We want a desktop companion robot for people who work or do homework at a desk: a voice assistant with a character. It has two round ears, an animated face and a warm glow around that face. It stays where you put it, but looks slightly up at you. It should hear a voice from 5 m away on any side. People won't trust it unless they can silence it by hand, so "off" must really cut the microphones' power, not just ask the software. Volume is set by hand too. Both controls must work one-handed, without looking and without tipping it over.

Keep it within 100 mm wide, 80 mm deep, 135 mm high and 400 g, and steady on a 10 degree slope. It's cordless: 16 hours of normal use, then full again within two hours in a 25 °C room. It charges from any 15 W USB-C supply or from a magnetic dock, which we'll have drawn afterwards to suit your unit. Children will get at it, so allow for a short 70 N pull on an ear, up or backwards, and a 100 N thumb on the face or on either control. It will also get knocked off desks. Our repair desk must be able to change the battery with a screwdriver and no broken parts.

We're a consumer brand and expect 20,000 a year. It's a mid-priced product, so cost matters, but it must look clean. A contract plastics and electronics firm will build it. Their presses run one colour at a time and take moulds with four slides at most. Final assembly is by hand, so no lead should fit the wrong socket on the main board.

The designer's answer:

**What a 340 g body on a desk can resist**

The hard cases are not the electrical ones. A light, upright body has to take a hand on its controls, a child's pull and a thumb on its face. I aim for 340 g, which weighs 3.3 N. The rubber feet touch the table out to 28 mm from the middle, and the controls sit 73 mm up. A sideways push there tips the unit at 3.3 × 28 / 73 = 1.3 N.

**Controls that turn**

A small push key needs roughly 2 N, so side keys lose. Even at the brief's limits, with feet at the edges of a 100 mm wide, 400 g body, the unit would hold only 3.9 × 50 / 73 = 2.7 N. That leaves too little for a careless jab. Keys on the roof would be stable, but they would take the microphones' place and click beside them.

So each side carries a 23.5 mm cap that turns. The left one turns an encoder with 20 detents at about 0.01 N m. The right one turns a two-pole switch, 30 degrees between positions, just as lightly: at 0.02 N m its rim would need 0.02 / 0.01175 = 1.7 N, twice the volume cap's. One pole breaks the microphones' supply and the other tells the processor. Turning would tip the body at about 3.3 N × 16 mm = 0.05 N m, so both controls have a factor of 5 while the cap is pinched.

Each cap's stem runs in a 10 × 12 × 7 mm plastic bush, in a turned aluminium hub pressed into an ABS block. The cap grips the shaft by three short crush ribs. After 0.25 mm of inward travel its head lands on a ledge of the rear shell, so of a 100 N thumb the switch feels no more than the ribs' grip, about 25 N. The ledge bears on a ring from 21.8 to 23.5 mm across: 100 / 60 mm² = 1.7 MPa. A lock screw from the back reaches 1.3 mm in past the cap's rim and keeps it from coming out. On the right, two lugs meet the same screw 2 degrees past each detent.

**Depth, weight and the stepped chassis**

Parts could hang on the two shells, but then leads would cross the seam with slack and nothing could be run before closing. I put nearly everything on one PC-ABS chassis instead. It has two upright webs joined by a step, the upper one 22.4 mm behind the face and the lower one 36 mm. The speaker chamber sits before the lower web and the cell behind it, both low. The control blocks and main board sit behind the upper web.

I estimate the mass centre at 53 mm up and about 16 mm inside the nearer edge of the feet, which gives atan(16 / 53) = 17 degrees. The body leans back 5 degrees to look up. Another 5 degrees would carry the mass centre 53 × tan 5° = 4.6 mm towards the rear edge, so I stop there.

**Face and glow**

A standard 2.4 inch, 320 × 240 panel draws the face behind a 2.8 mm smoked polycarbonate lens. The panel's lit area lies 2.7 mm off centre, so the firmware shifts the face back. With one-colour presses the glow needs its own piece: a diffusing polycarbonate ring, 68 × 51 mm with a 1.4 mm lit line, over 24 LEDs. A black carrier clamps the ring, holds lens and display, and gives each LED its own cell.

A thumb on the lens goes through carrier and ring board into four 3 mm props on the chassis. If one prop took it all, that would be 100 / 7.1 mm² = 14 MPa. The carrier's face is 2.1 mm thick and its flange 1.9 mm. At 1.3 and 1.2 mm they would be doubtful from about 40 N if the load lasts. Strength in bending grows with the square of the thickness, which brings that to 40 × (1.9 / 1.2)² = 100 N.

**Hearing and speaking**

Six microphones lie under the roof on a 26 × 19 mm oval, so they can listen all round. They listen through 1.5 mm ports, sealed by foam with a slippery film that lets the rear shell slide on.

A speaker firing through the floor would hide its slots. But its chamber laid flat covers 57 × 42 mm, where the dock contacts and magnets belong, and a soft surface would muffle it. It fires forward through five slots instead. Its sealed ABS chamber hangs on three rubber grommets to keep vibration from the microphones.

**Energy and heat**

The mean draw is 0.35 W for the processor, 0.2 for the display, 0.05 each for ring and speaker and 0.02 for the microphones: 0.67 W. A 3000 mAh pouch cell holds 11.1 Wh, so 11.1 / 0.67 = 16.6 h. Charging at 2.6 A puts at most 4.2 × 2.6 = 10.9 W into the cell, which leaves 4 W of a 15 W supply for losses and running. Dock and USB-C each have an ideal diode, so both may be connected at once.

A thermal pad joins the processor to a 1.5 mm aluminium spreader, with 3.8 mm of air between it and the vented back. Ribs hold the cell in a fall and leave it 1.5 mm to swell.

**Making 20,000 a year**

At this volume the plastics are injection moulded:

- **Front shell:** PC-ABS, 2.5 mm thick, from a polished cavity. The seam runs round the body 21 mm back, so no joint crosses the face.
- **Rear shell:** PC-ABS, 2.2 mm. It has openings in both sides, roof and floor, which uses all four permitted slides.
- **Ears:** hollow PC-ABS, parted at the equator, then polished and painted to hide the line.
- **Caps, blocks, chamber and lid:** ABS. One block mould serves both sides, and the lid is welded on by ultrasound.
- **Lens, ring and carrier:** polycarbonate.
- **Feet:** EPDM, pressed and cured.
- **Hubs and spreader:** the hubs are turned from bar; the spreader is stamped and bent.
- **Foams, tapes and meshes:** die cut.
- **Boards:** seven, etched and reflowed.

Display, speaker, cell, processor module, encoder, switch, bushes, aerials, magnets and screws are bought.

**Leads, assembly and the battery**

All seven lead sockets of the main board are on its back, and no two are alike. The volume lead has four ways and the mute lead five; the face lead has six and the microphone lead seven. Upper leads pass over the board's top edge. Inlet and cell leads rise behind the cell. The aerials sit on the chassis' side gussets, away from metal.

Blocks, chamber, power board and microphone board go on the chassis. Ring, carrier, display and face electronics go in the front shell. The chassis is screwed in, then main board, spreader and cell follow from behind. The rear shell slides on with its ears fitted, held by two screws in the back and two below. Caps, lock screws and feet come last.

To change the cell, take out the lock screws, pull the caps, peel the rear feet and remove the four shell screws. The cell passes a notch in the main board on stretch-release tape.

**Check against the brief**

The model doesn't yet have two changes called for below: it still has the shorter feet and the uncoded sockets.

- **Size:** met; 90 of 100 mm wide, 70 of 80 deep with the lean, and 120 of 135 high over the ears.
- **Mass:** met by the sum of the parts, 340 g of the 400 allowed.
- **Looks up:** met, 5 degrees.
- **10 degree slope:** met by estimate, 17 degrees; confirm the mass centre on a built unit.
- **Controls without tipping:** missed in part. A cap that is pinched and turned is safe, but one finger dragged level along the top of the rim, 85 mm up, needs 0.01 / 0.01175 = 0.9 N on either cap, and 3.3 × 16 / 85 = 0.6 N tips the unit. A sideways push above 1.3 N, or a hard twist against the mute stop, tips it too. Before release the feet must reach further forward and back: to stand 0.9 N, their edges have to lie at least 0.9 × 85 / 3.3 = 23 mm from the mass centre. That is well past the seam in front and under the rounded back, so their shape, their hold and the margin left for stiffer detents have to be worked out. A hard jab or twist can still tip the unit; whether that may stay is for the buyer to decide. It also has to be checked that a two-pole switch this small is sold with detents as light as 0.01 N m. Use with one hand and without looking has to be tried with people: the caps lie on opposite sides, and only mute has stops.
- **Microphone power cut by hand:** met; one pole of the switch breaks and grounds their 3.3 V supply, and the other also gates their clock.
- **Voice from 5 m:** to be tested.
- **16 hours:** to be tested. The 0.6 h in hand won't cover an ageing cell, so the firmware must dim the resting face further while nobody is talking to it; the hours this wins have to be measured.
- **Full in two hours at 25 °C:** to be tested. I expect about 90 minutes, with the cell at up to 42 °C. Charging pauses at 45 °C, so a warmer room takes longer.
- **USB-C and dock:** met on the unit's side. The dock's pins must reach up through the floor.
- **70 N on an ear:** to be tested. The ear's screw has 4.3 mm of full thread, so 70 / (π × 2 × 4.3) = 2.6 MPa in shear; roof and shell screws need the trial.
- **100 N on a control:** to be tested on the whole cap; the ledge's bearing stress is low.
- **100 N on the face:** to be tested. The carrier is the weak spot: by estimate it just stands a lasting 100 N, with nothing in hand. Its bending stress has to be worked out properly, and its face and flange made thicker if that shows no margin.
- **Falls:** to be tested.
- **Battery change:** to be tested. Nothing has to be broken, but the caps stand only 2.7 mm proud to be gripped for a pull of about 25 N. If fingers slip, the crush ribs must hold less tightly or the caps need a better edge to grip. Each change takes fresh cell tape, and the peeled feet may need new adhesive.
- **Four slides, one colour:** met.
- **No lead in a wrong socket:** missed in part. No two leads can be swapped, but a narrow plug can be pushed loosely into a wider socket. One lead is then left over, which shows the mistake before the cell is connected. Before release all seven sockets must change to a coded type that admits only its own plug; it costs more, and it has to be checked that one is made this small and has room on the board.
- **Clean look:** to be judged on the first mouldings; screws show only at the back.
- **Cost:** not costed. Moulds, bought parts and hand assembly still have to be priced.

design.py (build123d, millimetres) builds the pieces and their assembly, and ends with product, the parts list, where each made piece names the folder of its shop programs. Its other words: bodies: what moves as one, the first standing still; joins: how the copies of a body hold; joints: a tree, each at 0 in the pose drawn; holds_by: the pair that keeps a setting, or hand, or load; stops: copies that meet at the end of a range; cables: drawn only; order: each copy with the way it comes from, and how far; show: about six seconds of the product at work; in_place: wound, tied or threaded where it sits; yearly: how many are made in a year; spec: the ratings, loads, sizes and flows of such a product. Part 1 of 3:

FILE: design.py
"""Desktop companion: a cordless voice assistant with a face, a volume cap and a mute cap.

Sizes are in the body's frame: x across, y back from the face, z up the face from the foot of the seam.
The body leans back on a level underside. Eyes and mouth are drawn by the display.
"""
import math
from functools import cache

from build123d import *


# ---- Body
WIDTH, HEIGHT, DEPTH = 85, 107, 63
LEAN = 5
CORNER_R, FRONT_R, REAR_R = 17, 13, 15
SEAM, REVEAL = 21, 0.25
FRONT_WALL, WALL, THIN = 2.5, 2.2, 1.6  # front shell, rear shell, inner mouldings
DRAFT, FINE_DRAFT = 1, 0.6
SHUT_DRAFT = 3  # where the mould's halves shut on each other
INSIDE_R, ROOT_R = THIN / 2, THIN / 4  # in the corners between inner walls, and at the roots of ribs
LIP, REBATE, PLAY = 2, 1.3, 0.1  # lip's length, wall left outside it, its play
REAR_GATE = (8, 1.4)  # width and depth of the rear shell's gate, under its rim
BOSS_D, PILOT_D, PILOT_DEEP, CLEAR_D = 4.4, 1.6, 4.6, 2.2  # for 2 mm thread-forming screws
GLASS_PLAY, STAND_GAP = 0.25, 0.3  # round the display's glass; under the chassis' stands

# ---- Face
FACE_Z = 68.5
RING = (68, 51, 8)  # width, height, corner radius
RING_LINE, RING_PROUD = 1.4, 0.15
RING_SEAT, RING_BACK, RING_FLANGE = 4.9, 6.3, 1.4
LENS_PROUD, LENS_T, LENS_BORDER, LENS_ROUND = 1.4, 2.8, 3.8, 5
TAPE_T, TAPE_W = 0.5, 3
LENS_TAPE, LENS_GATE = (64.2, 45, 5), (12, 1)  # the tape stops short of the gate on the lens' back, either way up; the gate's width and overlap
DISPLAY, DISPLAY_T = (60.26, 42.72, 0.3), 2.6  # the standard 2.4 inch 320 x 240 panel
ACTIVE, ACTIVE_X = (48.96, 36.72), -2.7  # its lit area lies away from the driver's ledge, and the face is drawn so much to the right in it
FLEX_W, FLEX_FOLD, FLEX_T, FLEX_ROOM, TAIL_W, TAIL_X = 30, 0.5, 0.15, 0.9, 6.5, 21  # its flex, folded round the right edge
WINDOW, CARRIER_FACE, CARRIER_FLANGE = (55.4, 38, 1), 2.1, 1.9  # thick enough for a thumb on the lens
HALO, HALO_T, TAIL_WAY, TAIL_WAY_X = (73, 56, 10.5), 0.8, (12, 12, 2), 17  # ring board and carrier's flange; the board's opening for the tail
CARRIER_SCREWS = [(s * x, z) for x, z in ((12, 30), (22, -30)) for s in (-1, 1)]  # from the face's centre
CARRIER_PEGS, PEG_D, PEG_HOLE, LUG_R = [(-18, 26.5), (9, -26.5)], 1.2, 1.5, 3
LED_PITCH, LED_INSET, LED_CELL = 9, 0.5, (3.6, 2.2, 0.4)
DISPLAY_PAD, DISPLAY_PAD_W, DISPLAY_PAD_T, DISPLAY_GASKET_T = (56, 40, 2), 5, 1.5, 0.8
SQUEEZE = 0.32  # of a foam gasket
SLOT_Z, SLOT_W, SLOT_PITCH, SLOT_HIGHS = 31, 2.8, 4.7, (4.5, 5.5, 6.5, 5.5, 4.5)
SLOT_EDGE, SLOT_FLARE, GRILLE_WALL = 0.25, 15, 1  # the slots widen inward through a thinned wall

# ---- Ears and feet
EAR_D, EAR_X, EAR_Y, EAR_Z = 16.5, 25.5, 30, 111
EAR_BORE, EAR_OFFSET, EAR_FLAT = 10.4, 1.5, 1.8  # the stem stands inboard of the centre
EAR_FLANGE_D, EAR_FLANGE_H, EAR_FLANGE_WEB, EAR_KEY, EAR_DRAW = 11, 4.8, 1.2, 1, 0.6  # the gap under the stem also takes its gate's vestige
FOOT_D, FOOT_SOLE, FOOT_H, FOOT_X, FOOT_YS = 13, 11, 2, 23.5, (24, 47.5)
FOOT_RECESS, ACCESS_D = 0.2, 4
CLOSE_X, CLOSE_Y, CLOSE_SUNK, CLOSE_HEAD, CLOSE_LONG = 24.5, 47.2, 0.4, 3.8, 8  # closing screws under the rear feet

# ---- Back, all
TOP_X, TOP_Z, TOP_Y, TOP_BOSS_D, TOP_PILOT = 26, 94.5, 55.5, 7.4, 7  # posts that hold the rear shell behind the ears
VENT_W, VENTS = 1.6, [(83, 12, range(-3, 4)), (14, 7, (-4.5, -3.5, -2.5, 2.5, 3.5, 4.5))]  # each row: centre, height, places at the slots' pitch
RESET, RESET_TUBE, RESET_BORE, RESET_Y, RESET_WAY = (17.5, 5), 3.6, 1.5, 54.2, 5  # the button's place on the main board, and the pinhole's guide
USB, USB_L, USB_OUT, USB_TONGUE = (8.94, 3.26, 1.3), 7.35, 1.25, (6.69, 0.7, 0.2)  # USB Type-C receptacle, and its overhang
USB_LEGS, USB_PEG = [(4.32, 6.78, 1.7, 0.6), (4.32, 2.6, 1.4, 0.6)], (2.89, 6.28, 0.65)  # its holes: across, behind the mouth, sizes
USB_WELL, USB_SUNK, WELL_WALL = (13, 7.3, 2), 0.2, 1.2  # takes a Type-C plug's 12.35 x 6.5 overmould

# ---- Side caps; u is the distance from the body's middle
KNOB_Y, KNOB_Z = 35, 72.5
CAP_D, CAP_U, CAP_EDGE, CAP_GAP = 23.5, 45, 0.8, 0.4
CAP_HEAD, CAP_FLOAT = 3.4, 0.25  # so far in, the head lands on a ledge of the shell; so far out, the rim on its lock screw
SLEEVE_D, SLEEVE_WALL, RIM_D, RIM_U, RIM_T = 17.6, 1.2, 21, 35, 1.6
LOCK_LONG, LOCK_BOSS_D, LOCK_SEAT_D = 10, 4.6, 6.8
STEM_U, CAP_STEM, CAP_STEM_FLAT, CAP_LAND, CAP_LAND_U = 34, 9.6, 3.4, 3, 40.2
CRUSH, CRUSH_R, CRUSH_L = 0.15, 0.6, 1.5  # ribs in each cap's bore: about so much is flattened by the shaft; their radius; the length that grips
MUTE_TURN, OVERTURN, STOP_LUG = 30, 2, (11, 2.5)  # from live to muted; the stops lie so far past each detent; the lugs' width and height
KNOB_BOARD, KNOB_BOARD_U, KNOB_BOARD_T, SETTING_D = (21.2, 28, 2), 18, 1.6, 2.5  # wide holes, as the hub centres the switch
BLOCK, BLOCK_H, NECK_D, NECK_H = (22, 28, 2), 10.1, 20, 2.4
BLOCK_POST, BLOCK_NOTCH, BLOCK_SIDE_SCREW = (5.2, 4.4), (9, 3.6), (11.8, 6.7)
BLOCK_SCREWS, BLOCK_PEG = [(8, 11.6), (-8, -11.6)], (2, 1.5, 2.3)  # peg: diameter, length, height above the board
HUB_SPIGOT, HUB_FLANGE, HUB_BARREL = (16, 4), (20, 1.5), (14.5, 7.5)  # diameter and length of each step
HUB_PRESS, HUB_CHAMFER = 0.08, 0.4  # the spigot as turned; its knurl stands a further 0.1 a side
BUSH_BORE, BUSH_OD, BUSH_L = 10, 12, 7
SHAFT_D, SHAFT_FLAT, SHAFT_L, FLAT_L, SHAFT_CHAMFER = 6, 4.5, 15, 7, 0.5  # the flatted shaft of encoder and switch
SHAFT_SEAT, SHAFT_BUSH, SHAFT_BUSH_L, SHAFT_NECK = 6.5, 7, 5, 5  # their bodies' height, and their 7 mm bush
ENCODER_W, ENCODER_DEEP, ENCODER_LUG, ENCODER_PINS = 12, 12, 5.6, [(-2.5, -7.5), (0, -7.5), (2.5, -7.5)]  # A, C, B
SWITCH_W, SWITCH_PIN = 10, 2.5

# ---- Chassis, all
UPPER_WEB, LOWER_WEB, CHASSIS_W, CHASSIS_R = 22.4, 36, 75, 8  # depths of the webs' front faces
CHASSIS_TOP, STEP_Z, STEP_T, SHELF_Z, SHELF, SHELF_R = 99.6, 56.9, 1.5, 11.4, (58, 52), 3  # shelf: width, rear edge
LEGS = [(s * x, z, web) for x, z, web in ((31, 98.2, UPPER_WEB), (33.5, 32, LOWER_WEB)) for s in (-1, 1)]
LEG_D, LEG_BORE, LEG_SEAT, LEG_PILOT = 7, 4.5, 11, 1
WEB_WINDOWS = [(0, 87.5, 27, 10.2), (-4, 69, 22, 18)]  # centre, width, height
POST_D, POST_CORE, POST_PILOT = 5.2, 2.5, 5.6
RIB_T, RIB_H, RIB_Z, GUSSET_X, GUSSET_T, BEAM_H = 1.3, 6, 81.2, 31.5, 1.9, 9
BUMPER_X, UPPER_BUMPER, LOWER_BUMPERS = 39.7, (84, 10), [(24, 10), (50.7, 9)]  # centre and height of tabs that take a side knock
STAND_X, STAND_W, PROP_X, PROP_ZS, PROP_D = 24.5, 5, GUSSET_X, (59, 87), 3  # stands on the floor, props behind the display
WIRE_X, WIRE_SLOT, WIRE_PITCH = 13.4, 5.2, 1  # way of the speaker's wires

# ---- Boards
BOARD_T = 1
FACE_BOARD, FACE_HOLES, FACE_AT = (32, 24, 1), (26, 18), (-6, 17, 68)
SPACER_D, SPACER_PILOT, SPACER_HOLE = 4.35, (2.8, 0.7), 3  # M2 surface-mount spacer
MAIN_BOARD, MAIN_T, MAIN_HOLES, MAIN_AT = (75, 45, 3), 1.6, (69, 38), (0, 51, 73)
CELL_WAY, NOTCH_R = (62.6, 5.6), 1.5  # cut out of the main board, so that the cell passes it
LOCK_WAY, TOP_WAY = (5.2, 8), 6.6  # ways past the main board for the lock screws' bosses and the top posts
MODULE_W, MODULE_H, MODULE_T, MODULE_PADS, MODULE_PITCH = 30, 3, 0.8, 11, 2
MODULE_CAN, MODULE_CAN_Y, COAX_SOCKET, COAX_AT = (28, 22.5, 1), 2.75, (2, 1.25), (11.5, -10.7)  # its shield, and its two U.FL sockets
THERMAL_PAD, THERMAL_T = (24, 20, 1), 2
SPREADER, SPREADER_T, SPREADER_RISE, SPREADER_BEND, SPREADER_R, SPREADER_FOOT = (76, 45, 3), 1.5, 4.5, 45, 1.5, 30  # its brims come down outside the main board's live copper
SPREADER_GAPS = {-1: 13.5, 1: 8.5}  # cut out below and above its crown, so that every socket stays in reach
AERIAL, AERIAL_T, AERIAL_AT, COAX_D = (6.4, 15.4, 0.5), 0.15, (26.5, 45), 1.13  # on the gussets, clear of metal
COAX_PLUG_D, COAX_PLUG_H, COAX_AXIS, COAX_CRIMP = 3, 2.1, 1.35, 3.5
MIC_BOARD, MIC_Y, MIC_PITCH, MIC_PORT, MIC_SCREW_X = (35, 29, 11), 37, (13, 9.5), 1.5, 6  # pitch: in a row, between rows
MIC_SHELF, MIC_SHELF_Z, MIC_SLOT, MIC_RAMP, MIC_RIB_X = (24, 52), 98.5, 5, 1.5, 4
MIC_GASKET, MIC_DUCT, MIC_RELIEF = (33, 26.4, 10), 3, (17, 10, 4.9)
MIC_GASKET_T, MIC_MESH_T, MIC_FILM_T = 2, 0.2, 0.1  # the mesh, of 500 rayl, damps the ports; the roof glides on the film
POWER_BOARD, POWER_AT, POWER_SCREWS = (41, 17.4, 1), (0, 43.8, 6.7), [(-17.5, 5.6), (17.5, 5.6)]
CONTACT_D, CONTACT_H, CONTACT_X, CONTACT_WINDOW = 3, 2.4, 3, 4
MAGNET_D, MAGNET_T, MAGNET_X, MAGNET_Y, MAGNET_PAD = 8, 2, 10.5, 40, 1.5
CELL_L, CELL_W, CELL_T, CELL_END = 61.5, 42, 10, 4.5
CELL_TAPE, CELL_TAPE_X, CELL_TAPE_ZS = (58, 10, 3), -7, (21, 44)  # stretch-release strips, with a tab past the cell's end
CELL_GUARD, CELL_SWELL = (28, 28, 3), 1.5  # a ring of ribs behind the cell, and the room that it leaves

# ---- Speaker
CHAMBER, CHAMBER_Z, BAFFLE_Y, LID_Y, LID_T, LID_LIP = (57.2, 42.2, 7), 25.4, 11.5, 33, 1.5, 1.2
DIRECTOR, DIRECTOR_FLANK = 0.3, 40
SPOUT, SPOUT_WALL, MESH_T, GRILLE_GASKET_T = (23, 7, 3.4), 2.5, 0.3, 3  # the mesh, of 120 rayl, damps the spout
DISH_D, DISH_TOP_D, DISH_H = 25.4, 13, 3.6  # the baffle follows the cone, and leaves little air before it
SPEAKER_W, SPEAKER_PITCH, SPEAKER_CUT, SPEAKER_TRAY = 36, 30, 33, 7
SPEAKER_MAGNET, SPEAKER_POLE, MAGNET_RING_T, PLATE_T, FRAME_T, CARD_T = 26, 9, 5, 1.5, 0.8, 1.2
SEAT_H, SPEAKER_GASKET_T, WIRE_NOTCH = 0.4, 2, (2.4, 1.4)
MOUNTS = [(-33.4, -7.4), (33.4, -7.4), (0, 25.7)]  # grommets, from the chamber's centre
GROMMET_HOLE, GROMMET_BORE, GROMMET_OD, GROMMET_F, MOUNT_R = 6, 4, 9, 1.5, 4.5

# ---- Connectors: ways, pitch, width, length, thickness, plug
CONNECTORS = {
    "Socket 2": (2, 1, 4, 4.25, 2.9, "Plug 2"),
    "Socket 4": (4, 1, 6, 4.25, 2.9, "Plug 4"),
    "Socket 5": (5, 1, 7, 4.25, 2.9, "Plug 5"),
    "Socket 6": (6, 1, 8, 4.25, 2.9, "Plug 6"),
    "Socket 7": (7, 1, 9, 4.25, 2.9, "Plug 7"),
    "Side socket 4": (4, 1, 6, 4.25, 2.9, "Plug 4"),
    "Side socket 5": (5, 1, 7, 4.25, 2.9, "Plug 5"),
    "Side socket 8": (8, 1, 10, 4.25, 2.9, "Plug 8"),
    "Cell socket": (4, 1.5, 9.8, 6.2, 2, "Cell plug"),
    "Display socket": (12, 0.5, 9.2, 5.7, 2, None),
}
PLUG_IN, PLUG_OUT, GRIP = 3, 2, 0.08
WIRE_D, POWER_WIRE_D, CELL_WIRE_D, TAIL_T = 0.7, 0.8, 1.3, 0.3
SOCKET_ROW, LEAD_Z = 18.8, 96.2  # on the back of the main board; the leads' way over its top edge
SOCKETS = {  # (board, reference): kind, x, y, angle, on top
    ("Main board", "J1"): ("Side socket 8", -22, -13.8, 0, False),
    ("Main board", "J2"): ("Socket 6", -9.9, SOCKET_ROW, 0, False),
    ("Main board", "J3"): ("Socket 7", 0.5, SOCKET_ROW, 0, False),  # one way more than the face lead, so that the two can't be swapped
    ("Main board", "J4"): ("Socket 4", -18.8, SOCKET_ROW, 0, False),
    ("Main board", "J5"): ("Socket 5", 18.3, SOCKET_ROW, 0, False),  # one way more than the volume lead, so that the two can't be swapped
    ("Main board", "J6"): ("Cell socket", 22, -13.2, 0, False),
    ("Main board", "J7"): ("Socket 2", 9.5, SOCKET_ROW, 0, False),
    ("Face board", "J1"): ("Socket 6", -1, 5, 0, False),
    ("Face board", "J2"): ("Display socket", 12.5, 0.5, 90, False),
    ("Face board", "J3"): ("Side socket 4", 0, -9.2, 0, False),
    ("Ring board", "J1"): ("Socket 4", -26, -18.3, -90, False),
    ("Microphone board", "J1"): ("Socket 7", 0, 0, -90, False),
    ("Volume board", "J1"): ("Side socket 4", 0, 11.1, 180, True),
    ("Mute board", "J1"): ("Side socket 5", 0, 11.1, 180, True),
    ("Power board", "J1"): ("Side socket 8", -15.5, -2.5, -90, True),
}

# ---- Sizes that follow from those above
FRONT, BACK, UP, DOWN = Vector(0, -1, 0), Vector(0, 1, 0), Vector(0, 0, 1), Vector(0, 0, -1)
RIGHT, LEFT = Vector(1, 0, 0), Vector(-1, 0, 0)
ON = (Align.CENTER, Align.CENTER, Align.MIN)
UNDER = (Align.CENTER, Align.CENTER, Align.MAX)
SIDES = (-1, 1)


def slope(angle):
    return math.tan(math.radians(angle))


def grown(outline, by):
    """A rounded rectangle's width, height and radius, offset outward."""
    w, h, r = outline
    return w + 2 * by, h + 2 * by, max(r + by, 0.5)


def corners(w, h):
    return [(sx * w / 2, sy * h / 2) for sx in SIDES for sy in SIDES]


def facing(y, z=0, x=0):
    """The plane at depth y that looks forward, with its origin at height z."""
    return Plane(origin=(x, y, z), x_dir=(1, 0, 0), z_dir=FRONT)


def toward(at, way):
    return Location(Plane(origin=at, z_dir=way))


def underside(y):
    return (y - SEAM) * slope(LEAN)


def roof(y):
    return HEIGHT - (y - SEAM) * slope(DRAFT)


LENS = grown(RING, -RING_LINE - 0.15)
CARRIER = grown(RING, -RING_LINE - 0.2)
LENS_BACK = LENS_T - LENS_PROUD
CARRIER_Y = LENS_BACK + TAPE_T
DISPLAY_Y = CARRIER_Y + CARRIER_FACE + DISPLAY_GASKET_T * (1 - SQUEEZE)
HALO_Y = RING_BACK + CARRIER_FLANGE
GRILLE = grown(SPOUT, TAPE_W)
SPOUT_Y = GRILLE_WALL + MESH_T + GRILLE_GASKET_T * (1 - SQUEEZE)
SEAT_Y = BAFFLE_Y + THIN + SEAT_H
SPEAKER_Y = SEAT_Y + SPEAKER_GASKET_T * (1 - SQUEEZE) + CARD_T + FRAME_T
MOUNT_Y = LID_Y - GROMMET_F + 0.2
CELL_AT = (0, LOWER_WEB + THIN + TAPE_T + CELL_T, SHELF_Z + THIN + 0.5 + CELL_W / 2)
HUB_U = KNOB_BOARD_U + BLOCK_H + NECK_H
BUSH_U = HUB_U + HUB_FLANGE[1] + HUB_BARREL[1]
SHAFT_U = KNOB_BOARD_U + SHAFT_SEAT
LEDGE_U = CAP_U - CAP_HEAD - CAP_FLOAT
LOCK_TIP, LOCK_BOSS_Y = KNOB_Y + SLEEVE_D / 2 + CAP_GAP, KNOB_Y + RIM_D / 2 + CAP_GAP + 2 * PLAY
LOCK_SEATS = [(s * (RIM_U + CAP_FLOAT + 1), LOCK_TIP + LOCK_LONG, KNOB_Z) for s in SIDES]
TOP_SEATS = [(s * TOP_X, TOP_Y + THIN, TOP_Z) for s in SIDES]
USB_MOUTH = facing(POWER_AT[1] + POWER_BOARD[1] / 2 + USB_OUT, POWER_AT[2] + BOARD_T + USB[1] / 2)
WELL_FLOOR = USB_MOUTH.offset(-USB_SUNK)
MIC_STACK = BOARD_T + MIC_GASKET_T * (1 - SQUEEZE) + MIC_MESH_T + MIC_FILM_T
MIC_AT = (0, MIC_Y, roof(MIC_Y) - WALL - MIC_STACK)
MIC_PLACE = Pos(MIC_AT) * Rot(-DRAFT, 0, 0)  # parallel to the roof, whose draft squeezes the gasket as the shell closes
SPREADER_KNEE = SPREADER_FOOT - SPREADER_RISE / slope(SPREADER_BEND)
STEM_X = EAR_X - EAR_OFFSET
EAR_RISE = EAR_Z - roof(EAR_Y)
EAR_SEAT = EAR_RISE + WALL + EAR_KEY + EAR_DRAW + EAR_FLANGE_WEB
ACCESS_Y = EAR_Y - EAR_Z * slope(DRAFT)
MICS = [(s * x * MIC_PITCH[0], s * y * MIC_PITCH[1]) for s in (1, -1) for x, y in ((1, 0), (0.5, 1), (-0.5, 1))]
MAIN_POSTS = [(x, MAIN_AT[2] + z, UPPER_WEB if z > 0 else LOWER_WEB) for x, z in corners(*MAIN_HOLES)]
SPACERS = [(FACE_AT[0] + x, FACE_AT[2] - FACE_Z + z) for x, z in corners(*FACE_HOLES)]  # from the face's centre
SPACER_H = FACE_AT[1] - BOARD_T - HALO_Y - HALO_T
SPEAKER_POSTS = corners(SPEAKER_PITCH, SPEAKER_PITCH)
BLOCK_FIXINGS, BLOCK_PEGS = ([(s * (KNOB_BOARD_U + high), KNOB_Z + t * BLOCK_SIDE_SCREW[0]) for s in SIDES for t in SIDES] for high in (BLOCK_SIDE_SCREW[1], BLOCK_PEG[2]))


def led_places():
    """x, y and angle of each LED behind the ring, in order round it."""
    w, h, r = grown(RING, -LED_INSET)
    cut = r * (1 - math.cos(math.radians(45)))
    half = [((k - 2.5) * LED_PITCH, h / 2, 0) for k in range(6)] + [(w / 2 - cut, h / 2 - cut, -45)]
    half += [(w / 2, (1.5 - k) * LED_PITCH, -90) for k in range(4)] + [(w / 2 - cut, cut - h / 2, -135)]
    return half + [(-x, -y, a + 180) for x, y, a in half]


LIGHT_SENSOR = (0, RING[1] / 2 - LED_INSET, 0)

BODY = Pos(0, SEAM, FOOT_H) * Rot(-LEAN, 0, 0) * Pos(0, -SEAM, 0)
TABLE = Pos(0, SEAM, 0) * Rot(LEAN, 0, 0) * Pos(0, -SEAM, -FOOT_H)  # the table, in the body's frame
FEET = [(s * FOOT_X, y) for y in FOOT_YS for s in SIDES]
EARS = [Pos(s * EAR_X, EAR_Y, EAR_Z) * Rot(-DRAFT, 0, 0) * Rot(0, 0, 90 - 90 * s) for s in SIDES]
EAR_SEATS = [ear * Pos(-EAR_OFFSET, 0, -EAR_SEAT) for ear in EARS]


def knob(side, u):
    """A place on the caps' axis, z outward and y up. Volume is on the left (-1), mute on the right (1)."""
    return Location(Plane(origin=(side * u, KNOB_Y, KNOB_Z), x_dir=(0, side, 0), z_dir=(side, 0, 0)))


BOARDS = {  # place of the underside, thickness
    "Main board": (Location(facing(MAIN_AT[1], MAIN_AT[2])), MAIN_T),
    "Face board": (Location(facing(FACE_AT[1], FACE_AT[2], FACE_AT[0])), BOARD_T),
    "Ring board": (Location(facing(HALO_Y + HALO_T, FACE_Z)), HALO_T),
    "Microphone board": (MIC_PLACE, BOARD_T),
    "Volume board": (knob(-1, KNOB_BOARD_U - KNOB_BOARD_T), KNOB_BOARD_T),
    "Mute board": (knob(1, KNOB_BOARD_U - KNOB_BOARD_T), KNOB_BOARD_T),
    "Power board": (Pos(POWER_AT), BOARD_T),
}


# ---- Features that many pieces share
def rounded(plane, outline):
    with BuildSketch(plane) as sketch:
        RectangleRounded(*outline)
    return sketch.sketch


def bosses(tips, way, height, d=BOSS_D, mode=Mode.ADD):
    """Drafted round bosses that point along way."""
    with Locations(*[toward(tip, way) for tip in tips]):
        Cone(d / 2 + height * slope(FINE_DRAFT), d / 2, height, align=UNDER, mode=mode)


def holes(mouths, way, d, deep):
    with Locations(*[toward(mouth, way) for mouth in mouths]):
        Cylinder(d / 2, deep, align=UNDER, mode=Mode.SUBTRACT)


def pilots(mouths, way, deep=PILOT_DEEP):
    """Cored holes for thread-forming screws, drafted, with a lead-in."""
    taper = deep / 2 * slope(FINE_DRAFT)
    with Locations(*[toward(mouth, way) for mouth in mouths]):
        Cone(PILOT_D / 2 - taper, PILOT_D / 2 + taper, deep, align=UNDER, mode=Mode.SUBTRACT)
        Cone(PILOT_D / 2, CLEAR_D / 2, 0.3, align=UNDER, mode=Mode.SUBTRACT)


def edge_at(piece, spot):
    return min(piece.edges(), key=lambda edge: (edge.center() - Vector(spot)).length)


def flatted(plane, d, flat):
    """A circle with a flat, so far from its centre, on its -x side."""
    with BuildSketch(plane) as sketch:
        Circle(d / 2)
        with Locations((-flat, 0)):
            Rectangle(d, d, align=(Align.MAX, Align.CENTER), mode=Mode.SUBTRACT)
    return sketch.sketch


def halo_outline(plane):
    """Outline of the carrier's flange and of the ring board, with a lug at each screw."""
    with BuildSketch(plane) as sketch:
        RectangleRounded(*HALO)
        for x, z in CARRIER_SCREWS:
            with Locations((x, z - math.copysign(LUG_R, z))):
                SlotCenterToCenter(2 * LUG_R, 2 * LUG_R, rotation=90)
        fillet([v for v in sketch.vertices() if abs(abs(v.Y) - HALO[1] / 2) < 0.01 and abs(v.X) < HALO[0] / 2 - HALO[2] - 0.01], 0.8)
        with Locations(*CARRIER_SCREWS):
            Circle(CLEAR_D / 2, mode=Mode.SUBTRACT)
    return sketch.sketch


# ---- The skin
@cache
def front_skin(inset=0.0, rim=SEAM):
    """The front half's outer body back to depth rim, or the room so far inside it."""
    outline = grown((WIDTH, HEIGHT, CORNER_R), (rim - SEAM) * slope(DRAFT) - inset)
    with BuildPart() as skin:
        extrude(rounded(facing(rim, HEIGHT / 2), outline), rim - inset, taper=DRAFT)
        fillet(skin.faces().sort_by(Axis.Y)[0].edges(), FRONT_R - inset)
    return skin.part


@cache
def rear_skin(inset=0.0):
    """The rear half's outer body, or the room so far inside it. Its underside rises by the lean, and so lies level."""
    back = DEPTH - inset
    with BuildPart() as skin:
        with BuildSketch(Plane.YZ):
            Polygon((SEAM, inset), (back, underside(back) + inset), (back, roof(back) - inset), (SEAM, HEIGHT - inset), align=None)
        extrude(amount=WIDTH / 2 - inset, both=True)
        draft(skin.faces().filter_by(Axis.X), Plane(origin=(0, SEAM, 0), z_dir=BACK), DRAFT)
        fillet(skin.edges().filter_by(lambda e: abs(e.tangent_at(0).Y) > 0.9), CORNER_R - inset)
        fillet(skin.faces().sort_by(Axis.Y)[-1].edges(), REAR_R - inset)
    return skin.part


def lip_outline(y, play):
    """Outline of lip and rebate, which leave the full wall over the front feet and beside the caps."""
    with BuildSketch(facing(y, HEIGHT / 2)) as lip:
        with Locations((0, PLAY / 2)):  # a little more wall under it, where the floor rises
            RectangleRounded(*grown((WIDTH, HEIGHT - PLAY, CORNER_R), -REBATE - play))
        with Locations(*[(s * FOOT_X, -HEIGHT / 2) for s in SIDES]):
            Rectangle(FOOT_D + 4 * play, 4 * WALL, mode=Mode.SUBTRACT)
        with Locations(*[(s * WIDTH / 2, KNOB_Z - HEIGHT / 2) for s in SIDES]):
            Rectangle(4 * WALL, CAP_D / 2 + 4 * play, mode=Mode.SUBTRACT)
    return lip.sketch


# ---- Outside
def make_front_shell():
    carrier = [(x, RING_BACK, FACE_Z + z) for x, z in CARRIER_SCREWS]
    legs = [(x, LEG_SEAT, z) for x, z, _ in LEGS]
    with BuildPart() as shell:
        add(front_skin(rim=SEAM - REVEAL))
        extrude(lip_outline(SEAM + LIP, PLAY), LIP + REVEAL)  # lip
        with BuildPart(mode=Mode.SUBTRACT):  # the room, less what stands in it
            add(front_skin(FRONT_WALL, SEAM + LIP))
            extrude(rounded(facing(RING_SEAT, FACE_Z), grown(RING, RING_FLANGE)), RING_SEAT, taper=-DRAFT, mode=Mode.SUBTRACT)  # the ring's seat
            bosses(carrier, BACK, RING_BACK, mode=Mode.SUBTRACT)
            bosses(legs, BACK, LEG_SEAT, mode=Mode.SUBTRACT)
        extrude(rounded(facing(RING_SEAT, FACE_Z), grown(RING, 0.15)), RING_SEAT + 1, taper=FINE_DRAFT, mode=Mode.SUBTRACT)  # window
        extrude(rounded(facing(GRILLE_WALL, SLOT_Z), grown(GRILLE, 0.15)), -WALL, taper=-45, mode=Mode.SUBTRACT)  # pocket for mesh and gasket
        with BuildSketch(facing(SLOT_EDGE, SLOT_Z)) as slots:
            for k, high in enumerate(SLOT_HIGHS):
                with Locations(((k - 2) * SLOT_PITCH, 0)):
                    SlotOverall(high, SLOT_W, rotation=90)
        extrude(slots.sketch, -GRILLE_WALL, taper=-SLOT_FLARE, mode=Mode.SUBTRACT)
        extrude(slots.sketch, 2 * SLOT_EDGE, taper=-30, mode=Mode.SUBTRACT)
        pilots(carrier, BACK, PILOT_DEEP - 0.7)  # leaves 1.1 mm of wall before the upper two
        pilots(legs, BACK, LEG_SEAT - 3.5)
    return shell.part


def ear_hole(side):
    """Outline of the roof's keyed hole for an ear's stem."""
    return flatted(Plane(origin=(side * STEM_X, EAR_Y - (EAR_RISE + WALL / 2) * slope(DRAFT), HEIGHT), x_dir=(side, 0, 0), z_dir=UP), BOSS_D + 2 * PLAY, EAR_FLAT + PLAY)


MIC_PORTS = [(x, MIC_AT[1] + y, HEIGHT) for x, y in MICS]
FLOOR_HOLES = [(s * x, y, d) for x, y, d in ((STEM_X, ACCESS_Y, ACCESS_D), (CLOSE_X, CLOSE_Y, CLEAR_D), (CONTACT_X, POWER_AT[1], CONTACT_WINDOW)) for s in SIDES]
CLOSE_HEADS = [(s * CLOSE_X, CLOSE_Y, underside(CLOSE_Y) + CLOSE_SUNK) for s in SIDES]
RESET_TIP = (RESET[0], RESET_Y, MAIN_AT[2] + RESET[1])


def make_rear_shell():
    pad_y = MAGNET_Y - 2
    with BuildPart() as shell:
        add(rear_skin())
        with Locations((0, SEAM, 0)):  # a flat land, to which the gate is trimmed
            Box(*REAR_GATE, REBATE, align=(Align.CENTER, Align.MIN, Align.MIN))
        with BuildPart(mode=Mode.SUBTRACT):  # the room, less what stands in it
            add(rear_skin(WALL))
            for s in SIDES:  # pads that cradle the dock magnets
                with BuildSketch(facing(pad_y, underside(pad_y) + WALL + MAGNET_PAD, s * MAGNET_X)):
                    Rectangle(MAGNET_D + 2.4, WALL + MAGNET_PAD, align=(Align.CENTER, Align.MAX))
                extrude(amount=pad_y - DEPTH, taper=-DRAFT, mode=Mode.SUBTRACT)
                with BuildSketch(Plane(Pos(s * MAGNET_X, MAGNET_Y, underside(MAGNET_Y) + WALL) * Rot(LEAN, 0, 0))):
                    with Locations((0, -2)):
                        SlotCenterToCenter(4, MAGNET_D + 2 * PLAY, rotation=90)
                extrude(amount=2 * MAGNET_T)
            guard = facing(CELL_AT[1] + CELL_SWELL, CELL_AT[2] - 2)  # keeps the cell in its place in a fall
            with BuildPart(mode=Mode.SUBTRACT):
                extrude(rounded(guard, CELL_GUARD), guard.origin.Y - DEPTH, taper=-FINE_DRAFT)
                extrude(rounded(guard, grown(CELL_GUARD, -RIB_T)), guard.origin.Y - DEPTH, taper=FINE_DRAFT, mode=Mode.SUBTRACT)
            bosses([(x, TOP_Y - LEG_PILOT, z) for x, _, z in TOP_SEATS], FRONT, DEPTH - TOP_Y, TOP_BOSS_D, Mode.SUBTRACT)
            for x, y, z in LOCK_SEATS:  # bosses of the caps' lock screws, each tied to the side wall
                bosses([(x, y - RIB_T, z)], FRONT, DEPTH - y, LOCK_SEAT_D, Mode.SUBTRACT)
                bosses([(x, LOCK_BOSS_Y, z)], FRONT, y - LOCK_BOSS_Y, LOCK_BOSS_D, Mode.SUBTRACT)
                with BuildSketch(facing(LOCK_BOSS_Y, z, x + math.copysign(LOCK_BOSS_D / 2, x))):
                    Rectangle(LOCK_BOSS_D, RIB_T)
                extrude(amount=LOCK_BOSS_Y - y, taper=-FINE_DRAFT, mode=Mode.SUBTRACT)
            bosses([RESET_TIP], FRONT, DEPTH - RESET_Y, RESET_TUBE, Mode.SUBTRACT)
            extrude(rounded(WELL_FLOOR.offset(WELL_WALL), grown(USB_WELL, WELL_WALL)), WELL_FLOOR.origin.Y - DEPTH, taper=-DRAFT, mode=Mode.SUBTRACT)
        bosses(TOP_SEATS + LOCK_SEATS, FRONT, LOCK_LONG, LEG_BORE - PLAY, Mode.SUBTRACT)  # counterbores
        holes(TOP_SEATS, BACK, CLEAR_D, THIN)
        with Locations(*[toward((x, TOP_Y, z), FRONT) for x, _, z in TOP_SEATS]):  # sockets that centre the shell on the chassis
            Cone(POST_D / 2 + PLAY / 2, POST_D / 2 + 2 * PLAY, LEG_PILOT, align=ON, mode=Mode.SUBTRACT)
        pilots(LOCK_SEATS, BACK, LOCK_SEATS[0][1] - LOCK_BOSS_Y)
        holes([RESET_TIP], FRONT, RESET_BORE, DEPTH - RESET_Y)
        extrude(rounded(WELL_FLOOR, USB_WELL), WELL_FLOOR.origin.Y - DEPTH, taper=-DRAFT, mode=Mode.SUBTRACT)
        extrude(rounded(WELL_FLOOR, grown(USB, 2 * PLAY)), WELL_WALL, taper=-15, mode=Mode.SUBTRACT)
        with BuildSketch(facing(DEPTH)):  # vents: air enters under the cell and leaves behind the spreader
            for z, high, places in VENTS:
                with Locations(*[(k * SLOT_PITCH, z) for k in places]):
                    SlotOverall(high, VENT_W, rotation=90)
        extrude(amount=3 * WALL, mode=Mode.SUBTRACT)
        extrude(lip_outline(SEAM, 0), -LIP, mode=Mode.SUBTRACT)  # rebate for the lip
        with BuildSketch(Plane.YZ):  # ramp that leads the microphones' gasket under the roof
            foot = SEAM + LIP + MIC_RAMP
            Polygon((SEAM + LIP, HEIGHT - REBATE), (SEAM + LIP, HEIGHT - 2 * WALL), (foot, HEIGHT - 2 * WALL), (foot, roof(foot) - WALL - 0.05), align=None)
        extrude(amount=MIC_BOARD[0] / 2, both=True, mode=Mode.SUBTRACT)
        for s in SIDES:
            with Locations(knob(s, LEDGE_U)):  # the ledge takes a knock on the cap
                Cylinder(CAP_D / 2 + CAP_GAP, CAP_HEAD, align=ON, mode=Mode.SUBTRACT)
                Cylinder(RIM_D / 2 + CAP_GAP, WALL, align=UNDER, mode=Mode.SUBTRACT)
            extrude(ear_hole(s), -2 * WALL, mode=Mode.SUBTRACT)
        holes(MIC_PORTS, UP, MIC_PORT, 2 * WALL)
        for x, y, d in FLOOR_HOLES:  # for the ears' driver, the closing screws and the dock's pins
            holes([(x, y, 0)], DOWN, d, underside(y) + WALL + 1)
        with Locations(*CLOSE_HEADS):  # countersinks
            Cone(CLOSE_HEAD / 2 + 0.05, CLEAR_D / 2, (CLOSE_HEAD - CLEAR_D) / 2 + 0.05, align=ON, mode=Mode.SUBTRACT)
            Cylinder(CLOSE_HEAD / 2 + 0.05, 1, align=UNDER, mode=Mode.SUBTRACT)
        with Locations(*[TABLE * Pos(x, y, 0) for x, y in FEET]):  # seats of the feet
            Cylinder(FOOT_D / 2 + PLAY, FOOT_H + FOOT_RECESS, align=ON, mode=Mode.SUBTRACT)
    return shell.part


def roof_saddle(inset, z):
    """The shoulder of the roof, so far inside the skin, as a solid with its top at z and the ear's axis at x = 0."""
    side = WIDTH / 2 - (EAR_Y - SEAM) * slope(DRAFT) - EAR_X - inset
    with BuildPart() as saddle:
        with BuildSketch(Plane.XZ):
            with Locations((side, z)):
                RectangleRounded(4 * CORNER_R, 4 * CORNER_R, CORNER_R - inset, align=(Align.MAX, Align.MAX))
        extrude(amount=EAR_D, both=True)
    return saddle.part


def make_ear():
    """A hollow ball about the origin, with its rim cut to the roof."""
    tip = -(EAR_RISE + WALL + EAR_KEY)
    saddle = roof_saddle(0, 0.03 - EAR_RISE)
    with BuildPart() as ear:
        Sphere(EAR_D / 2)
        add(saddle, mode=Mode.SUBTRACT)
        with BuildSketch(Plane.XZ):  # hollow
            with BuildLine():
                crown = EAR_BORE / 2 + 0.6
                Polyline((0, crown), (0, tip), (EAR_BORE / 2 + (0.6 - tip) * slope(DRAFT), tip), (EAR_BORE / 2, 0.6))
                CenterArc((0, 0.6), EAR_BORE / 2, 0, 90)
            make_face()
        revolve(axis=Axis.Z, mode=Mode.SUBTRACT)
        extrude(flatted(Plane(origin=(-EAR_OFFSET, 0, tip)), BOSS_D, EAR_FLAT), crown - tip, taper=-FINE_DRAFT)  # keyed stem
        pilots([(-EAR_OFFSET, 0, tip)], DOWN, PILOT_DEEP + 2.6)
    return ear.part


def make_ear_flange():
    """Clamps an ear from inside. The screw's head bears on z = 0."""
    top = EAR_SEAT - EAR_RISE - WALL
    saddle = Pos(EAR_OFFSET, 0, 0) * roof_saddle(WALL, top - 0.02)
    with BuildPart() as flange:
        with Locations((0, 0, top - EAR_FLANGE_H)):
            Cone(EAR_FLANGE_D / 2, EAR_FLANGE_D / 2 - (EAR_FLANGE_H + 1) * slope(DRAFT), EAR_FLANGE_H + 1, align=ON)
        add(saddle, mode=Mode.INTERSECT)
        extrude(flatted(Plane.XY.offset(EAR_FLANGE_WEB), BOSS_D + 2 * PLAY, EAR_FLAT + PLAY), top, mode=Mode.SUBTRACT)
        holes([(0, 0, 0)], UP, LEG_BORE, EAR_FLANGE_H)
        holes([(0, 0, top)], UP, CLEAR_D, EAR_FLANGE_H)
    return flange.part


def make_volume_cap():
    """The face lies on z = 0. A sleeve reaches in over the hub, and its rim lies behind a lock screw."""
    rim, stem, land = RIM_U - CAP_U, STEM_U - CAP_U, CAP_LAND_U - CAP_U
    bore = SLEEVE_D / 2 - SLEEVE_WALL
    with BuildPart() as cap:
        with BuildSketch(Plane.XZ):
            Polygon((0, 0), (CAP_D / 2 - CAP_HEAD * slope(DRAFT), 0), (CAP_D / 2, -CAP_HEAD), (SLEEVE_D / 2, -CAP_HEAD),
                    (SLEEVE_D / 2, rim), (RIM_D / 2, rim), (RIM_D / 2, rim - RIM_T + 0.4), (RIM_D / 2 - 0.4, rim - RIM_T),
                    (bore + (RIM_T - rim - CAP_HEAD) * slope(FINE_DRAFT), rim - RIM_T), (bore, -CAP_HEAD), (0, -CAP_HEAD), align=None)
        revolve(axis=Axis.Z)
        fillet(cap.edges().filter_by(GeomType.CIRCLE).sort_by(Axis.Z)[-1], CAP_EDGE)
        extrude(flatted(Plane.XY.offset(stem), CAP_STEM, CAP_STEM_FLAT), -stem - CAP_HEAD, taper=-FINE_DRAFT)  # runs in the bush
        section = flatted(Plane.XY.offset(land), SHAFT_D + PLAY, SHAFT_FLAT - SHAFT_D / 2)
        extrude(section, -CAP_LAND, mode=Mode.SUBTRACT)  # for a 6 mm shaft flatted to 4.5
        extrude(Pos(0, 0, -CAP_LAND) * section, stem - land + CAP_LAND, taper=-FINE_DRAFT, mode=Mode.SUBTRACT)
        extrude(section, -CAP_HEAD - land, taper=DRAFT, mode=Mode.SUBTRACT)
        chamfer(cap.edges().filter_by_position(Axis.Z, stem - 0.01, stem + 0.01), 0.3)
        tip = SHAFT_U + SHAFT_L - SHAFT_CHAMFER - CRUSH_L - CAP_U  # short crush ribs press the shaft's end onto the flat
        ribs = PolarLocations((SHAFT_D + PLAY) / 2 - CRUSH + CRUSH_R, 3, -70, 210).locations
        bosses([rib.position + UP * tip for rib in ribs], DOWN, -tip - CAP_HEAD, 2 * CRUSH_R)
    return cap.part


def make_mute_cap():
    """The volume cap's shape with two lugs, between which the lock screw limits its turn. Their middle lies along x."""
    wide, high = STOP_LUG
    with BuildPart() as cap:
        with BuildSketch(Plane.XY.offset(RIM_U - CAP_U)):
            with Locations((RIM_D / 4, 0)):
                Trapezoid(wide + 1, RIM_D / 2, 85, rotation=-90)
            Circle(RIM_D / 2, mode=Mode.INTERSECT)
            half = MUTE_TURN / 2 + OVERTURN  # the sweep of the 2 mm screw
            apex = -1 / math.sin(math.radians(half))
            Polygon((apex, 0), *[(RIM_D, s * (RIM_D - apex) * slope(half)) for s in SIDES], align=None, mode=Mode.SUBTRACT)
            Circle(SLEEVE_D / 2 - SLEEVE_WALL / 2, mode=Mode.SUBTRACT)
        extrude(amount=high)
        add(make_volume_cap())
    return cap.part


def make_lens():
    """Its back lies on z = 0."""
    with BuildPart() as lens:
        extrude(rounded(Plane.XY.offset(LENS_T), grown(LENS, LENS_ROUND - LENS_BORDER)), -2 * LENS_ROUND)
        fillet(lens.faces().sort_by(Axis.Z)[-1].edges(), LENS_ROUND)
        extrude(rounded(Plane.XY, LENS), 2 * LENS_T, taper=DRAFT, mode=Mode.INTERSECT)
    return lens.part


def make_light_ring():
    """Its lit edge follows the shell."""
    skin = Pos(0, -RING_PROUD, 0) * front_skin()
    with BuildPart() as ring:
        extrude(rounded(facing(RING_SEAT, FACE_Z), grown(RING, RING_SEAT * slope(FINE_DRAFT))), RING_SEAT + 1, taper=FINE_DRAFT)
        add(skin, mode=Mode.INTERSECT)
        extrude(rounded(facing(RING_BACK, FACE_Z), grown(RING, RING_FLANGE)), RING_BACK - RING_SEAT)  # takes in the light
        extrude(rounded(facing(RING_BACK, FACE_Z), grown(RING, -RING_LINE - RING_BACK * slope(FINE_DRAFT))), RING_BACK + 1, taper=-FINE_DRAFT, mode=Mode.SUBTRACT)
    return ring.part


def make_foot():
    with BuildPart() as foot:
        Cone(FOOT_SOLE / 2, FOOT_D / 2, FOOT_H + FOOT_RECESS, align=ON)
        fillet(foot.edges().filter_by(GeomType.CIRCLE).sort_by(Axis.Z)[0], 1.2)
    return foot.part


# ---- Inner mouldings
def make_carrier():
    """Holds lens and display, clamps the ring, gives each LED a cell of its own, and keeps their light from the lens"""
    floor = CARRIER_Y + CARRIER_FACE
    with BuildPart() as carrier:
        extrude(halo_outline(facing(HALO_Y, FACE_Z)), CARRIER_FLANGE)
        extrude(rounded(facing(RING_BACK, FACE_Z), CARRIER), RING_BACK - CARRIER_Y, taper=FINE_DRAFT)
        extrude(rounded(facing(floor, FACE_Z), (*grown(DISPLAY, GLASS_PLAY)[:2], DISPLAY[2] + PLAY)), -HALO_Y, taper=-FINE_DRAFT, mode=Mode.SUBTRACT)
        extrude(rounded(facing(floor, FACE_Z, DISPLAY[0] / 2), (2 * (GLASS_PLAY + FLEX_ROOM), FLEX_W + 2, 0.5)), -HALO_Y, taper=-FINE_DRAFT, mode=Mode.SUBTRACT)  # room for the flex
        extrude(rounded(facing(HALO_Y, FACE_Z), WINDOW), HALO_Y, mode=Mode.SUBTRACT)
        with BuildSketch(facing(HALO_Y, FACE_Z)):
            with Locations(*[Pos(x, z) * Rot(0, 0, a) for x, z, a in [*led_places(), LIGHT_SENSOR]]):
                with Locations((0, 0.3)):
                    RectangleRounded(*LED_CELL)
        extrude(amount=CARRIER_FLANGE, mode=Mode.SUBTRACT)
        bosses([(x, HALO_Y + 1.5 * HALO_T, FACE_Z + z) for x, z in CARRIER_PEGS], BACK, 1.5 * HALO_T, PEG_D)
    return carrier.part


def step_under(y):
    """Height of the underside of the step between the chassis' webs."""
    return STEP_Z - (y - UPPER_WEB) * slope(SHUT_DRAFT)


def behind_webs(share):
    """Section of all that lies behind the webs and over the step, from a share of their thickness on: 0 is their front, 1 their back."""
    upper, lower = UPPER_WEB + share * THIN, LOWER_WEB + share * THIN
    bends = [(y, step_under(y) + share * STEP_T) for y in (upper, lower)]
    with BuildSketch(Plane.YZ) as section:
        Polygon((upper, 2 * HEIGHT), *bends, (lower, -HEIGHT), (2 * DEPTH, -HEIGHT), (2 * DEPTH, 2 * HEIGHT), align=None)
        for bend, radius in zip(bends, (INSIDE_R + (1 - share) * THIN, INSIDE_R + share * THIN)):
            fillet(section.vertices().sort_by_distance(bend)[0], radius)
    return section.sketch


CLOSE_BOSSES = [(s * CLOSE_X, CLOSE_Y, underside(CLOSE_Y) + WALL) for s in SIDES]
POWER_BOSSES = [(x, POWER_AT[1] + y, POWER_AT[2] + BOARD_T) for x, y in POWER_SCREWS]
MIC_BOSSES = [(s * MIC_SCREW_X, MIC_AT[1], MIC_AT[2]) for s in SIDES]
MOUNT_POSTS = [(x, MOUNT_Y, CHAMBER_Z + z) for x, z in MOUNTS]
MAIN_SEAT, MAIN_TOP = MAIN_AT[1] - MAIN_T, MAIN_AT[2] + MAIN_BOARD[1] / 2
POSTS = [(x, MAIN_SEAT, z, web, POST_PILOT) for x, z, web in MAIN_POSTS] + [(x, TOP_Y, z, UPPER_WEB, TOP_PILOT) for x, _, z in TOP_SEATS]  # tip, web, pilot's depth


def mic_shelf_section():
    """The shelf under the microphone board."""
    root, tip = UPPER_WEB + THIN, MIC_SHELF[1]
    with BuildSketch(Plane.YZ) as section:
        Polygon((root, MIC_SHELF_Z), (root, MIC_SHELF_Z - THIN - 0.3), (tip, MIC_SHELF_Z - THIN), (tip, MIC_SHELF_Z), align=None)
    return section.sketch

def make_chassis():
    """Two webs joined by a step: blocks and boards above, chamber before and cell behind the lower one"""
    upper_back, lower_back = UPPER_WEB + THIN, LOWER_WEB + THIN
    with BuildPart() as chassis:
        extrude(behind_webs(0) - behind_webs(1), CHASSIS_W, both=True)
        with BuildSketch(facing(UPPER_WEB, CHASSIS_TOP)):
            RectangleRounded(CHASSIS_W, HEIGHT, CHASSIS_R, align=(Align.CENTER, Align.MAX))
        extrude(amount=UPPER_WEB - DEPTH, taper=2 * DRAFT, mode=Mode.INTERSECT)
        split(bisect_by=Plane.XY.offset(SHELF_Z))
        for web, bumpers in ((UPPER_WEB, [UPPER_BUMPER]), (LOWER_WEB, LOWER_BUMPERS)):
            for z, high in bumpers:
                extrude(rounded(facing(web, z), (2 * BUMPER_X, high, 1)), -THIN)
        with BuildPart():
            with BuildSketch(facing(LOWER_WEB, LEGS[-1][1])):  # each side, a gusset under the step runs on as a beam from leg to leg
                with Locations(*[(s * GUSSET_X, 0) for s in SIDES]):
                    Rectangle(GUSSET_T, LEGS[0][1] - LEGS[-1][1], align=(Align.CENTER, Align.MIN))
            extrude(amount=LOWER_WEB - UPPER_WEB + BEAM_H, taper=FINE_DRAFT)
            with BuildSketch(facing(UPPER_WEB + ROOT_R, RIB_Z)):  # rib from block to block
                Rectangle(2 * GUSSET_X, RIB_T + 0.1)
            extrude(amount=RIB_H + ROOT_R, taper=FINE_DRAFT)
            extrude(behind_webs(0.5), CHASSIS_W, both=True, mode=Mode.SUBTRACT)
        fillet(chassis.edges(Select.NEW), ROOT_R)
        with BuildSketch(facing(upper_back)):
            with Locations((0, MIC_SHELF_Z)):
                Rectangle(MIC_BOARD[0] + 2, CHASSIS_R, align=(Align.CENTER, Align.MIN))
            for x, z, w, h in WEB_WINDOWS:
                with Locations((x, z)):
                    RectangleRounded(w, h, 2)
            with Locations(*BLOCK_FIXINGS):
                Circle(CLEAR_D / 2)
            with Locations(*BLOCK_PEGS):
                Circle((BLOCK_PEG[0] + PLAY) / 2)
        extrude(amount=THIN, mode=Mode.SUBTRACT)
        for s in SIDES:  # stands, which take the cell's weight in a fall
            for z, w, t in ((SHELF_Z, STAND_W + 1, THIN), (underside(lower_back) + WALL + STAND_GAP, STAND_W, THIN - 0.15)):
                with BuildSketch(Plane(origin=(s * STAND_X, LOWER_WEB, z))):
                    Rectangle(w, t, align=(Align.CENTER, Align.MIN))
            loft()
        bosses([(s * PROP_X, HALO_Y + HALO_T, z) for s in SIDES for z in PROP_ZS], FRONT, upper_back - HALO_Y - HALO_T, PROP_D)
        with BuildSketch(facing(upper_back, step_under(upper_back) + STEP_T / 4, WIRE_X)):  # way for the speaker's wires
            Rectangle(WIRE_SLOT, STEP_T + 2 * THIN)
        extrude(amount=upper_back - lower_back, taper=-DRAFT, mode=Mode.SUBTRACT)

        with BuildPart():  # the shelf under the cell, rounded into the web on top and at both ends
            root, top = LOWER_WEB + THIN / 2, SHELF_Z + THIN + 0.2
            lean = (SHELF[1] - lower_back) * slope(DRAFT)
            with BuildSketch(Plane.YZ) as section:
                Polygon((root, SHELF_Z), (SHELF[1], SHELF_Z), (SHELF[1], top - lean), (lower_back, top), (lower_back, top + THIN), (root, top + THIN), align=None)
                fillet(section.vertices().sort_by_distance((lower_back, top))[0], INSIDE_R)
            extrude(amount=CHASSIS_W, both=True)
            with BuildSketch(Plane.XY.offset(SHELF_Z)) as plan:
                with Locations((0, lower_back)):
                    Trapezoid(SHELF[0], SHELF[1] - lower_back, 90 - DRAFT, align=(Align.CENTER, Align.MIN))
                    Rectangle(SHELF[0] + 3 * SHELF_R, THIN, align=(Align.CENTER, Align.MAX))
                fillet([plan.vertices().sort_by_distance((s * SHELF[0] / 2, lower_back))[0] for s in SIDES], SHELF_R)
            extrude(amount=3 * THIN, mode=Mode.INTERSECT)
        bosses(POWER_BOSSES, DOWN, SHELF_Z + 1 - POWER_BOSSES[0][2])
        bosses([(x, y, z - 1) for x, y, z in CLOSE_BOSSES], DOWN, SHELF_Z + 2 - CLOSE_BOSSES[0][2])
        with Locations(*[Pos(tip) * Rot(LEAN, 0, 0) for tip in CLOSE_BOSSES]):  # these two stand on the level floor
            Cylinder(BOSS_D, 2, align=UNDER, mode=Mode.SUBTRACT)
        pilots(POWER_BOSSES, DOWN)
        holes(CLOSE_HEADS, DOWN, PILOT_D, CLOSE_LONG + 0.6)

        extrude(mic_shelf_section(), MIC_SHELF[0] / 2, both=True)
        fillet(edge_at(chassis, (0, upper_back, MIC_SHELF_Z - THIN)), INSIDE_R)
        with Locations(*[Pos(s * MIC_SHELF[0] / 2, upper_back, MIC_SHELF_Z) * Rot(0, 0, s * DRAFT) * Pos(s, 0, 0) for s in SIDES]):
            Box(2, MIC_SHELF[1] - UPPER_WEB, 4 * THIN, align=(Align.CENTER, Align.MIN, Align.CENTER), mode=Mode.SUBTRACT)
        with BuildSketch(facing(MIC_AT[1] - 6, MIC_SHELF_Z)):  # way for its plug
            Rectangle(MIC_SLOT, 5)
        extrude(amount=-MIC_BOARD[1], taper=-DRAFT, mode=Mode.SUBTRACT)
        for s in SIDES:  # two ribs, with a lead-in, rest on the main board's top edge; the leads pass between and beside them
            for y, t, z in ((upper_back, RIB_T + 0.1, MAIN_TOP - 0.3), (MAIN_AT[1] - MAIN_T / 2, RIB_T - 0.3, MAIN_TOP), (MIC_SHELF[1], RIB_T - 0.35, MAIN_TOP + 0.6)):
                with BuildSketch(facing(y, z, s * MIC_RIB_X)):
                    Rectangle(t, MIC_SHELF_Z - THIN / 2 - z, align=(Align.CENTER, Align.MIN))
            loft(ruled=True)
        bosses(MIC_BOSSES, UP, MIC_AT[2] - MIC_SHELF_Z)
        pilots(MIC_BOSSES, UP, PILOT_DEEP + 1)

        for x, z, web in LEGS:  # hollow legs, each centred on a boss of the front shell
            long = web - LEG_SEAT + LEG_PILOT
            bosses([(x, LEG_SEAT - LEG_PILOT, z)], FRONT, long, LEG_D)
            with Locations(toward((x, web, z), BACK)):
                Cylinder(LEG_D / 2 + long * slope(FINE_DRAFT), THIN, align=ON)
            bosses([(x, LEG_SEAT + THIN, z)], FRONT, long, LEG_BORE, Mode.SUBTRACT)
            holes([(x, LEG_SEAT, z)], BACK, BOSS_D + 2 * PLAY, LEG_PILOT)
            holes([(x, LEG_SEAT, z)], FRONT, CLEAR_D, THIN)
        for x, z, web in MAIN_POSTS:
            if web == UPPER_WEB:  # a rib behind the web, through both pedestals
                with BuildSketch(facing(upper_back - ROOT_R, z, x - math.copysign(9, x))):
                    Rectangle(18, RIB_T)
                extrude(amount=-RIB_H - ROOT_R, taper=FINE_DRAFT)
                fillet(chassis.edges(Select.NEW), ROOT_R)
        for x, y, z, web, pilot in POSTS:  # for the main board and the rear shell, cored from the front
            bosses([(x, y, z)], BACK, y - LOWER_WEB - THIN / 2, POST_D)
            if web == UPPER_WEB:  # on a hollow pedestal
                bosses([(x, lower_back, z)], BACK, lower_back - web, LEG_D)
                bosses([(x, LOWER_WEB, z)], BACK, LOWER_WEB - web + BEAM_H, LEG_BORE - 0.2, Mode.SUBTRACT)
            bosses([(x, y - pilot - THIN, z)], BACK, y - pilot - THIN - LOWER_WEB, POST_CORE, Mode.SUBTRACT)
            pilots([(x, y, z)], BACK, pilot)
        chamfer([face.outer_wire().edge() for face in chassis.faces().filter_by(Axis.Y).filter_by_position(Axis.Y, TOP_Y - 0.01, TOP_Y + 0.01)], 0.4)
        bosses(MOUNT_POSTS, FRONT, LOWER_WEB - MOUNT_Y, GROMMET_BORE - 0.05)
        pilots(MOUNT_POSTS, FRONT)
    return chassis.part


def make_block():
    """The dark housing behind each cap. Its board lies under z = 0, the chassis on its -x side."""
    w, h, r = BLOCK
    (side_y, side_z), (peg_d, peg_l, peg_z) = BLOCK_SIDE_SCREW, BLOCK_PEG
    with BuildPart() as block:
        extrude(rounded(Plane(origin=(-r, 0, 0)), (w + 2 * r, h, r)), BLOCK_H, taper=FINE_DRAFT)
        split(bisect_by=Plane.YZ.offset(-w / 2))  # the seat on the chassis is square, without draft
        chamfer([edge_at(block, (-w / 2, s * h / 2, BLOCK_H / 2)) for s in SIDES], INSIDE_R)  # clears the round of the chassis' step
        with Locations(*[toward((-w / 2, s * side_y, peg_z), (-1, 0, 0)) for s in SIDES]):  # pegs
            Cylinder(peg_d / 2, peg_l, align=ON)
        chamfer(block.edges().group_by(Axis.X)[0], 0.3)
        with BuildSketch() as room:
            RectangleRounded(*grown(BLOCK, -THIN))
            with Locations(*[(sx * w / 2, sy * h / 2) for sx, sy in ((1, 1), (-1, 1), (-1, -1))]):
                RectangleRounded(2 * BLOCK_POST[0], 2 * BLOCK_POST[1], 1, mode=Mode.SUBTRACT)
        with BuildPart(mode=Mode.SUBTRACT):
            extrude(room.sketch, BLOCK_H - THIN, taper=FINE_DRAFT)
        with Locations((0, 0, BLOCK_H)):
            Cylinder(NECK_D / 2, NECK_H, align=ON)
        holes([(0, 0, BLOCK_H + NECK_H)], UP, HUB_SPIGOT[0], HUB_SPIGOT[1])
        chamfer(block.faces().sort_by(Axis.Z)[-1].inner_wires()[0].edges(), HUB_CHAMFER)
        for s in SIDES:  # way out for the plug, whichever end is up
            with BuildSketch(Plane.XY):
                with Locations((0, s * h / 2)):
                    Rectangle(BLOCK_NOTCH[0], 4 * THIN)
            extrude(amount=BLOCK_NOTCH[1], taper=SHUT_DRAFT, mode=Mode.SUBTRACT)
        (x, y), other = BLOCK_SCREWS
        pilots([(x, y, 0)], DOWN, BLOCK_H - THIN)
        pilots([(*other, 0), (-x, y, 0)], DOWN, PILOT_DEEP + 0.3)  # the second only cores its post
        pilots([(-w / 2, s * side_y, side_z) for s in SIDES], (-1, 0, 0), BLOCK_POST[0] + 0.5)
    return block.part


def make_hub():
    """Its shoulder lies on z = 0, the knurled spigot below."""
    (spigot, low), (flange, thick), (barrel, long) = HUB_SPIGOT, HUB_FLANGE, HUB_BARREL
    with BuildPart() as hub:
        Cylinder((spigot + HUB_PRESS) / 2, low, align=UNDER)
        Cylinder(flange / 2, thick, align=ON)
        Cylinder(barrel / 2, thick + long, align=ON)
        holes([(0, 0, thick + long)], UP, BUSH_OD, BUSH_L)  # H7 seat of a 10 x 12 plain bush
        holes([(0, 0, thick + long)], UP, SHAFT_BUSH + PLAY, low + thick + long)  # centres the 7 mm bush of encoder or switch
        rims = hub.edges().filter_by(GeomType.CIRCLE).group_by(Axis.Z)
        chamfer([*rims[0], *rims[-1], rims[2].sort_by(SortBy.RADIUS)[-1]], HUB_CHAMFER)
    return hub.part
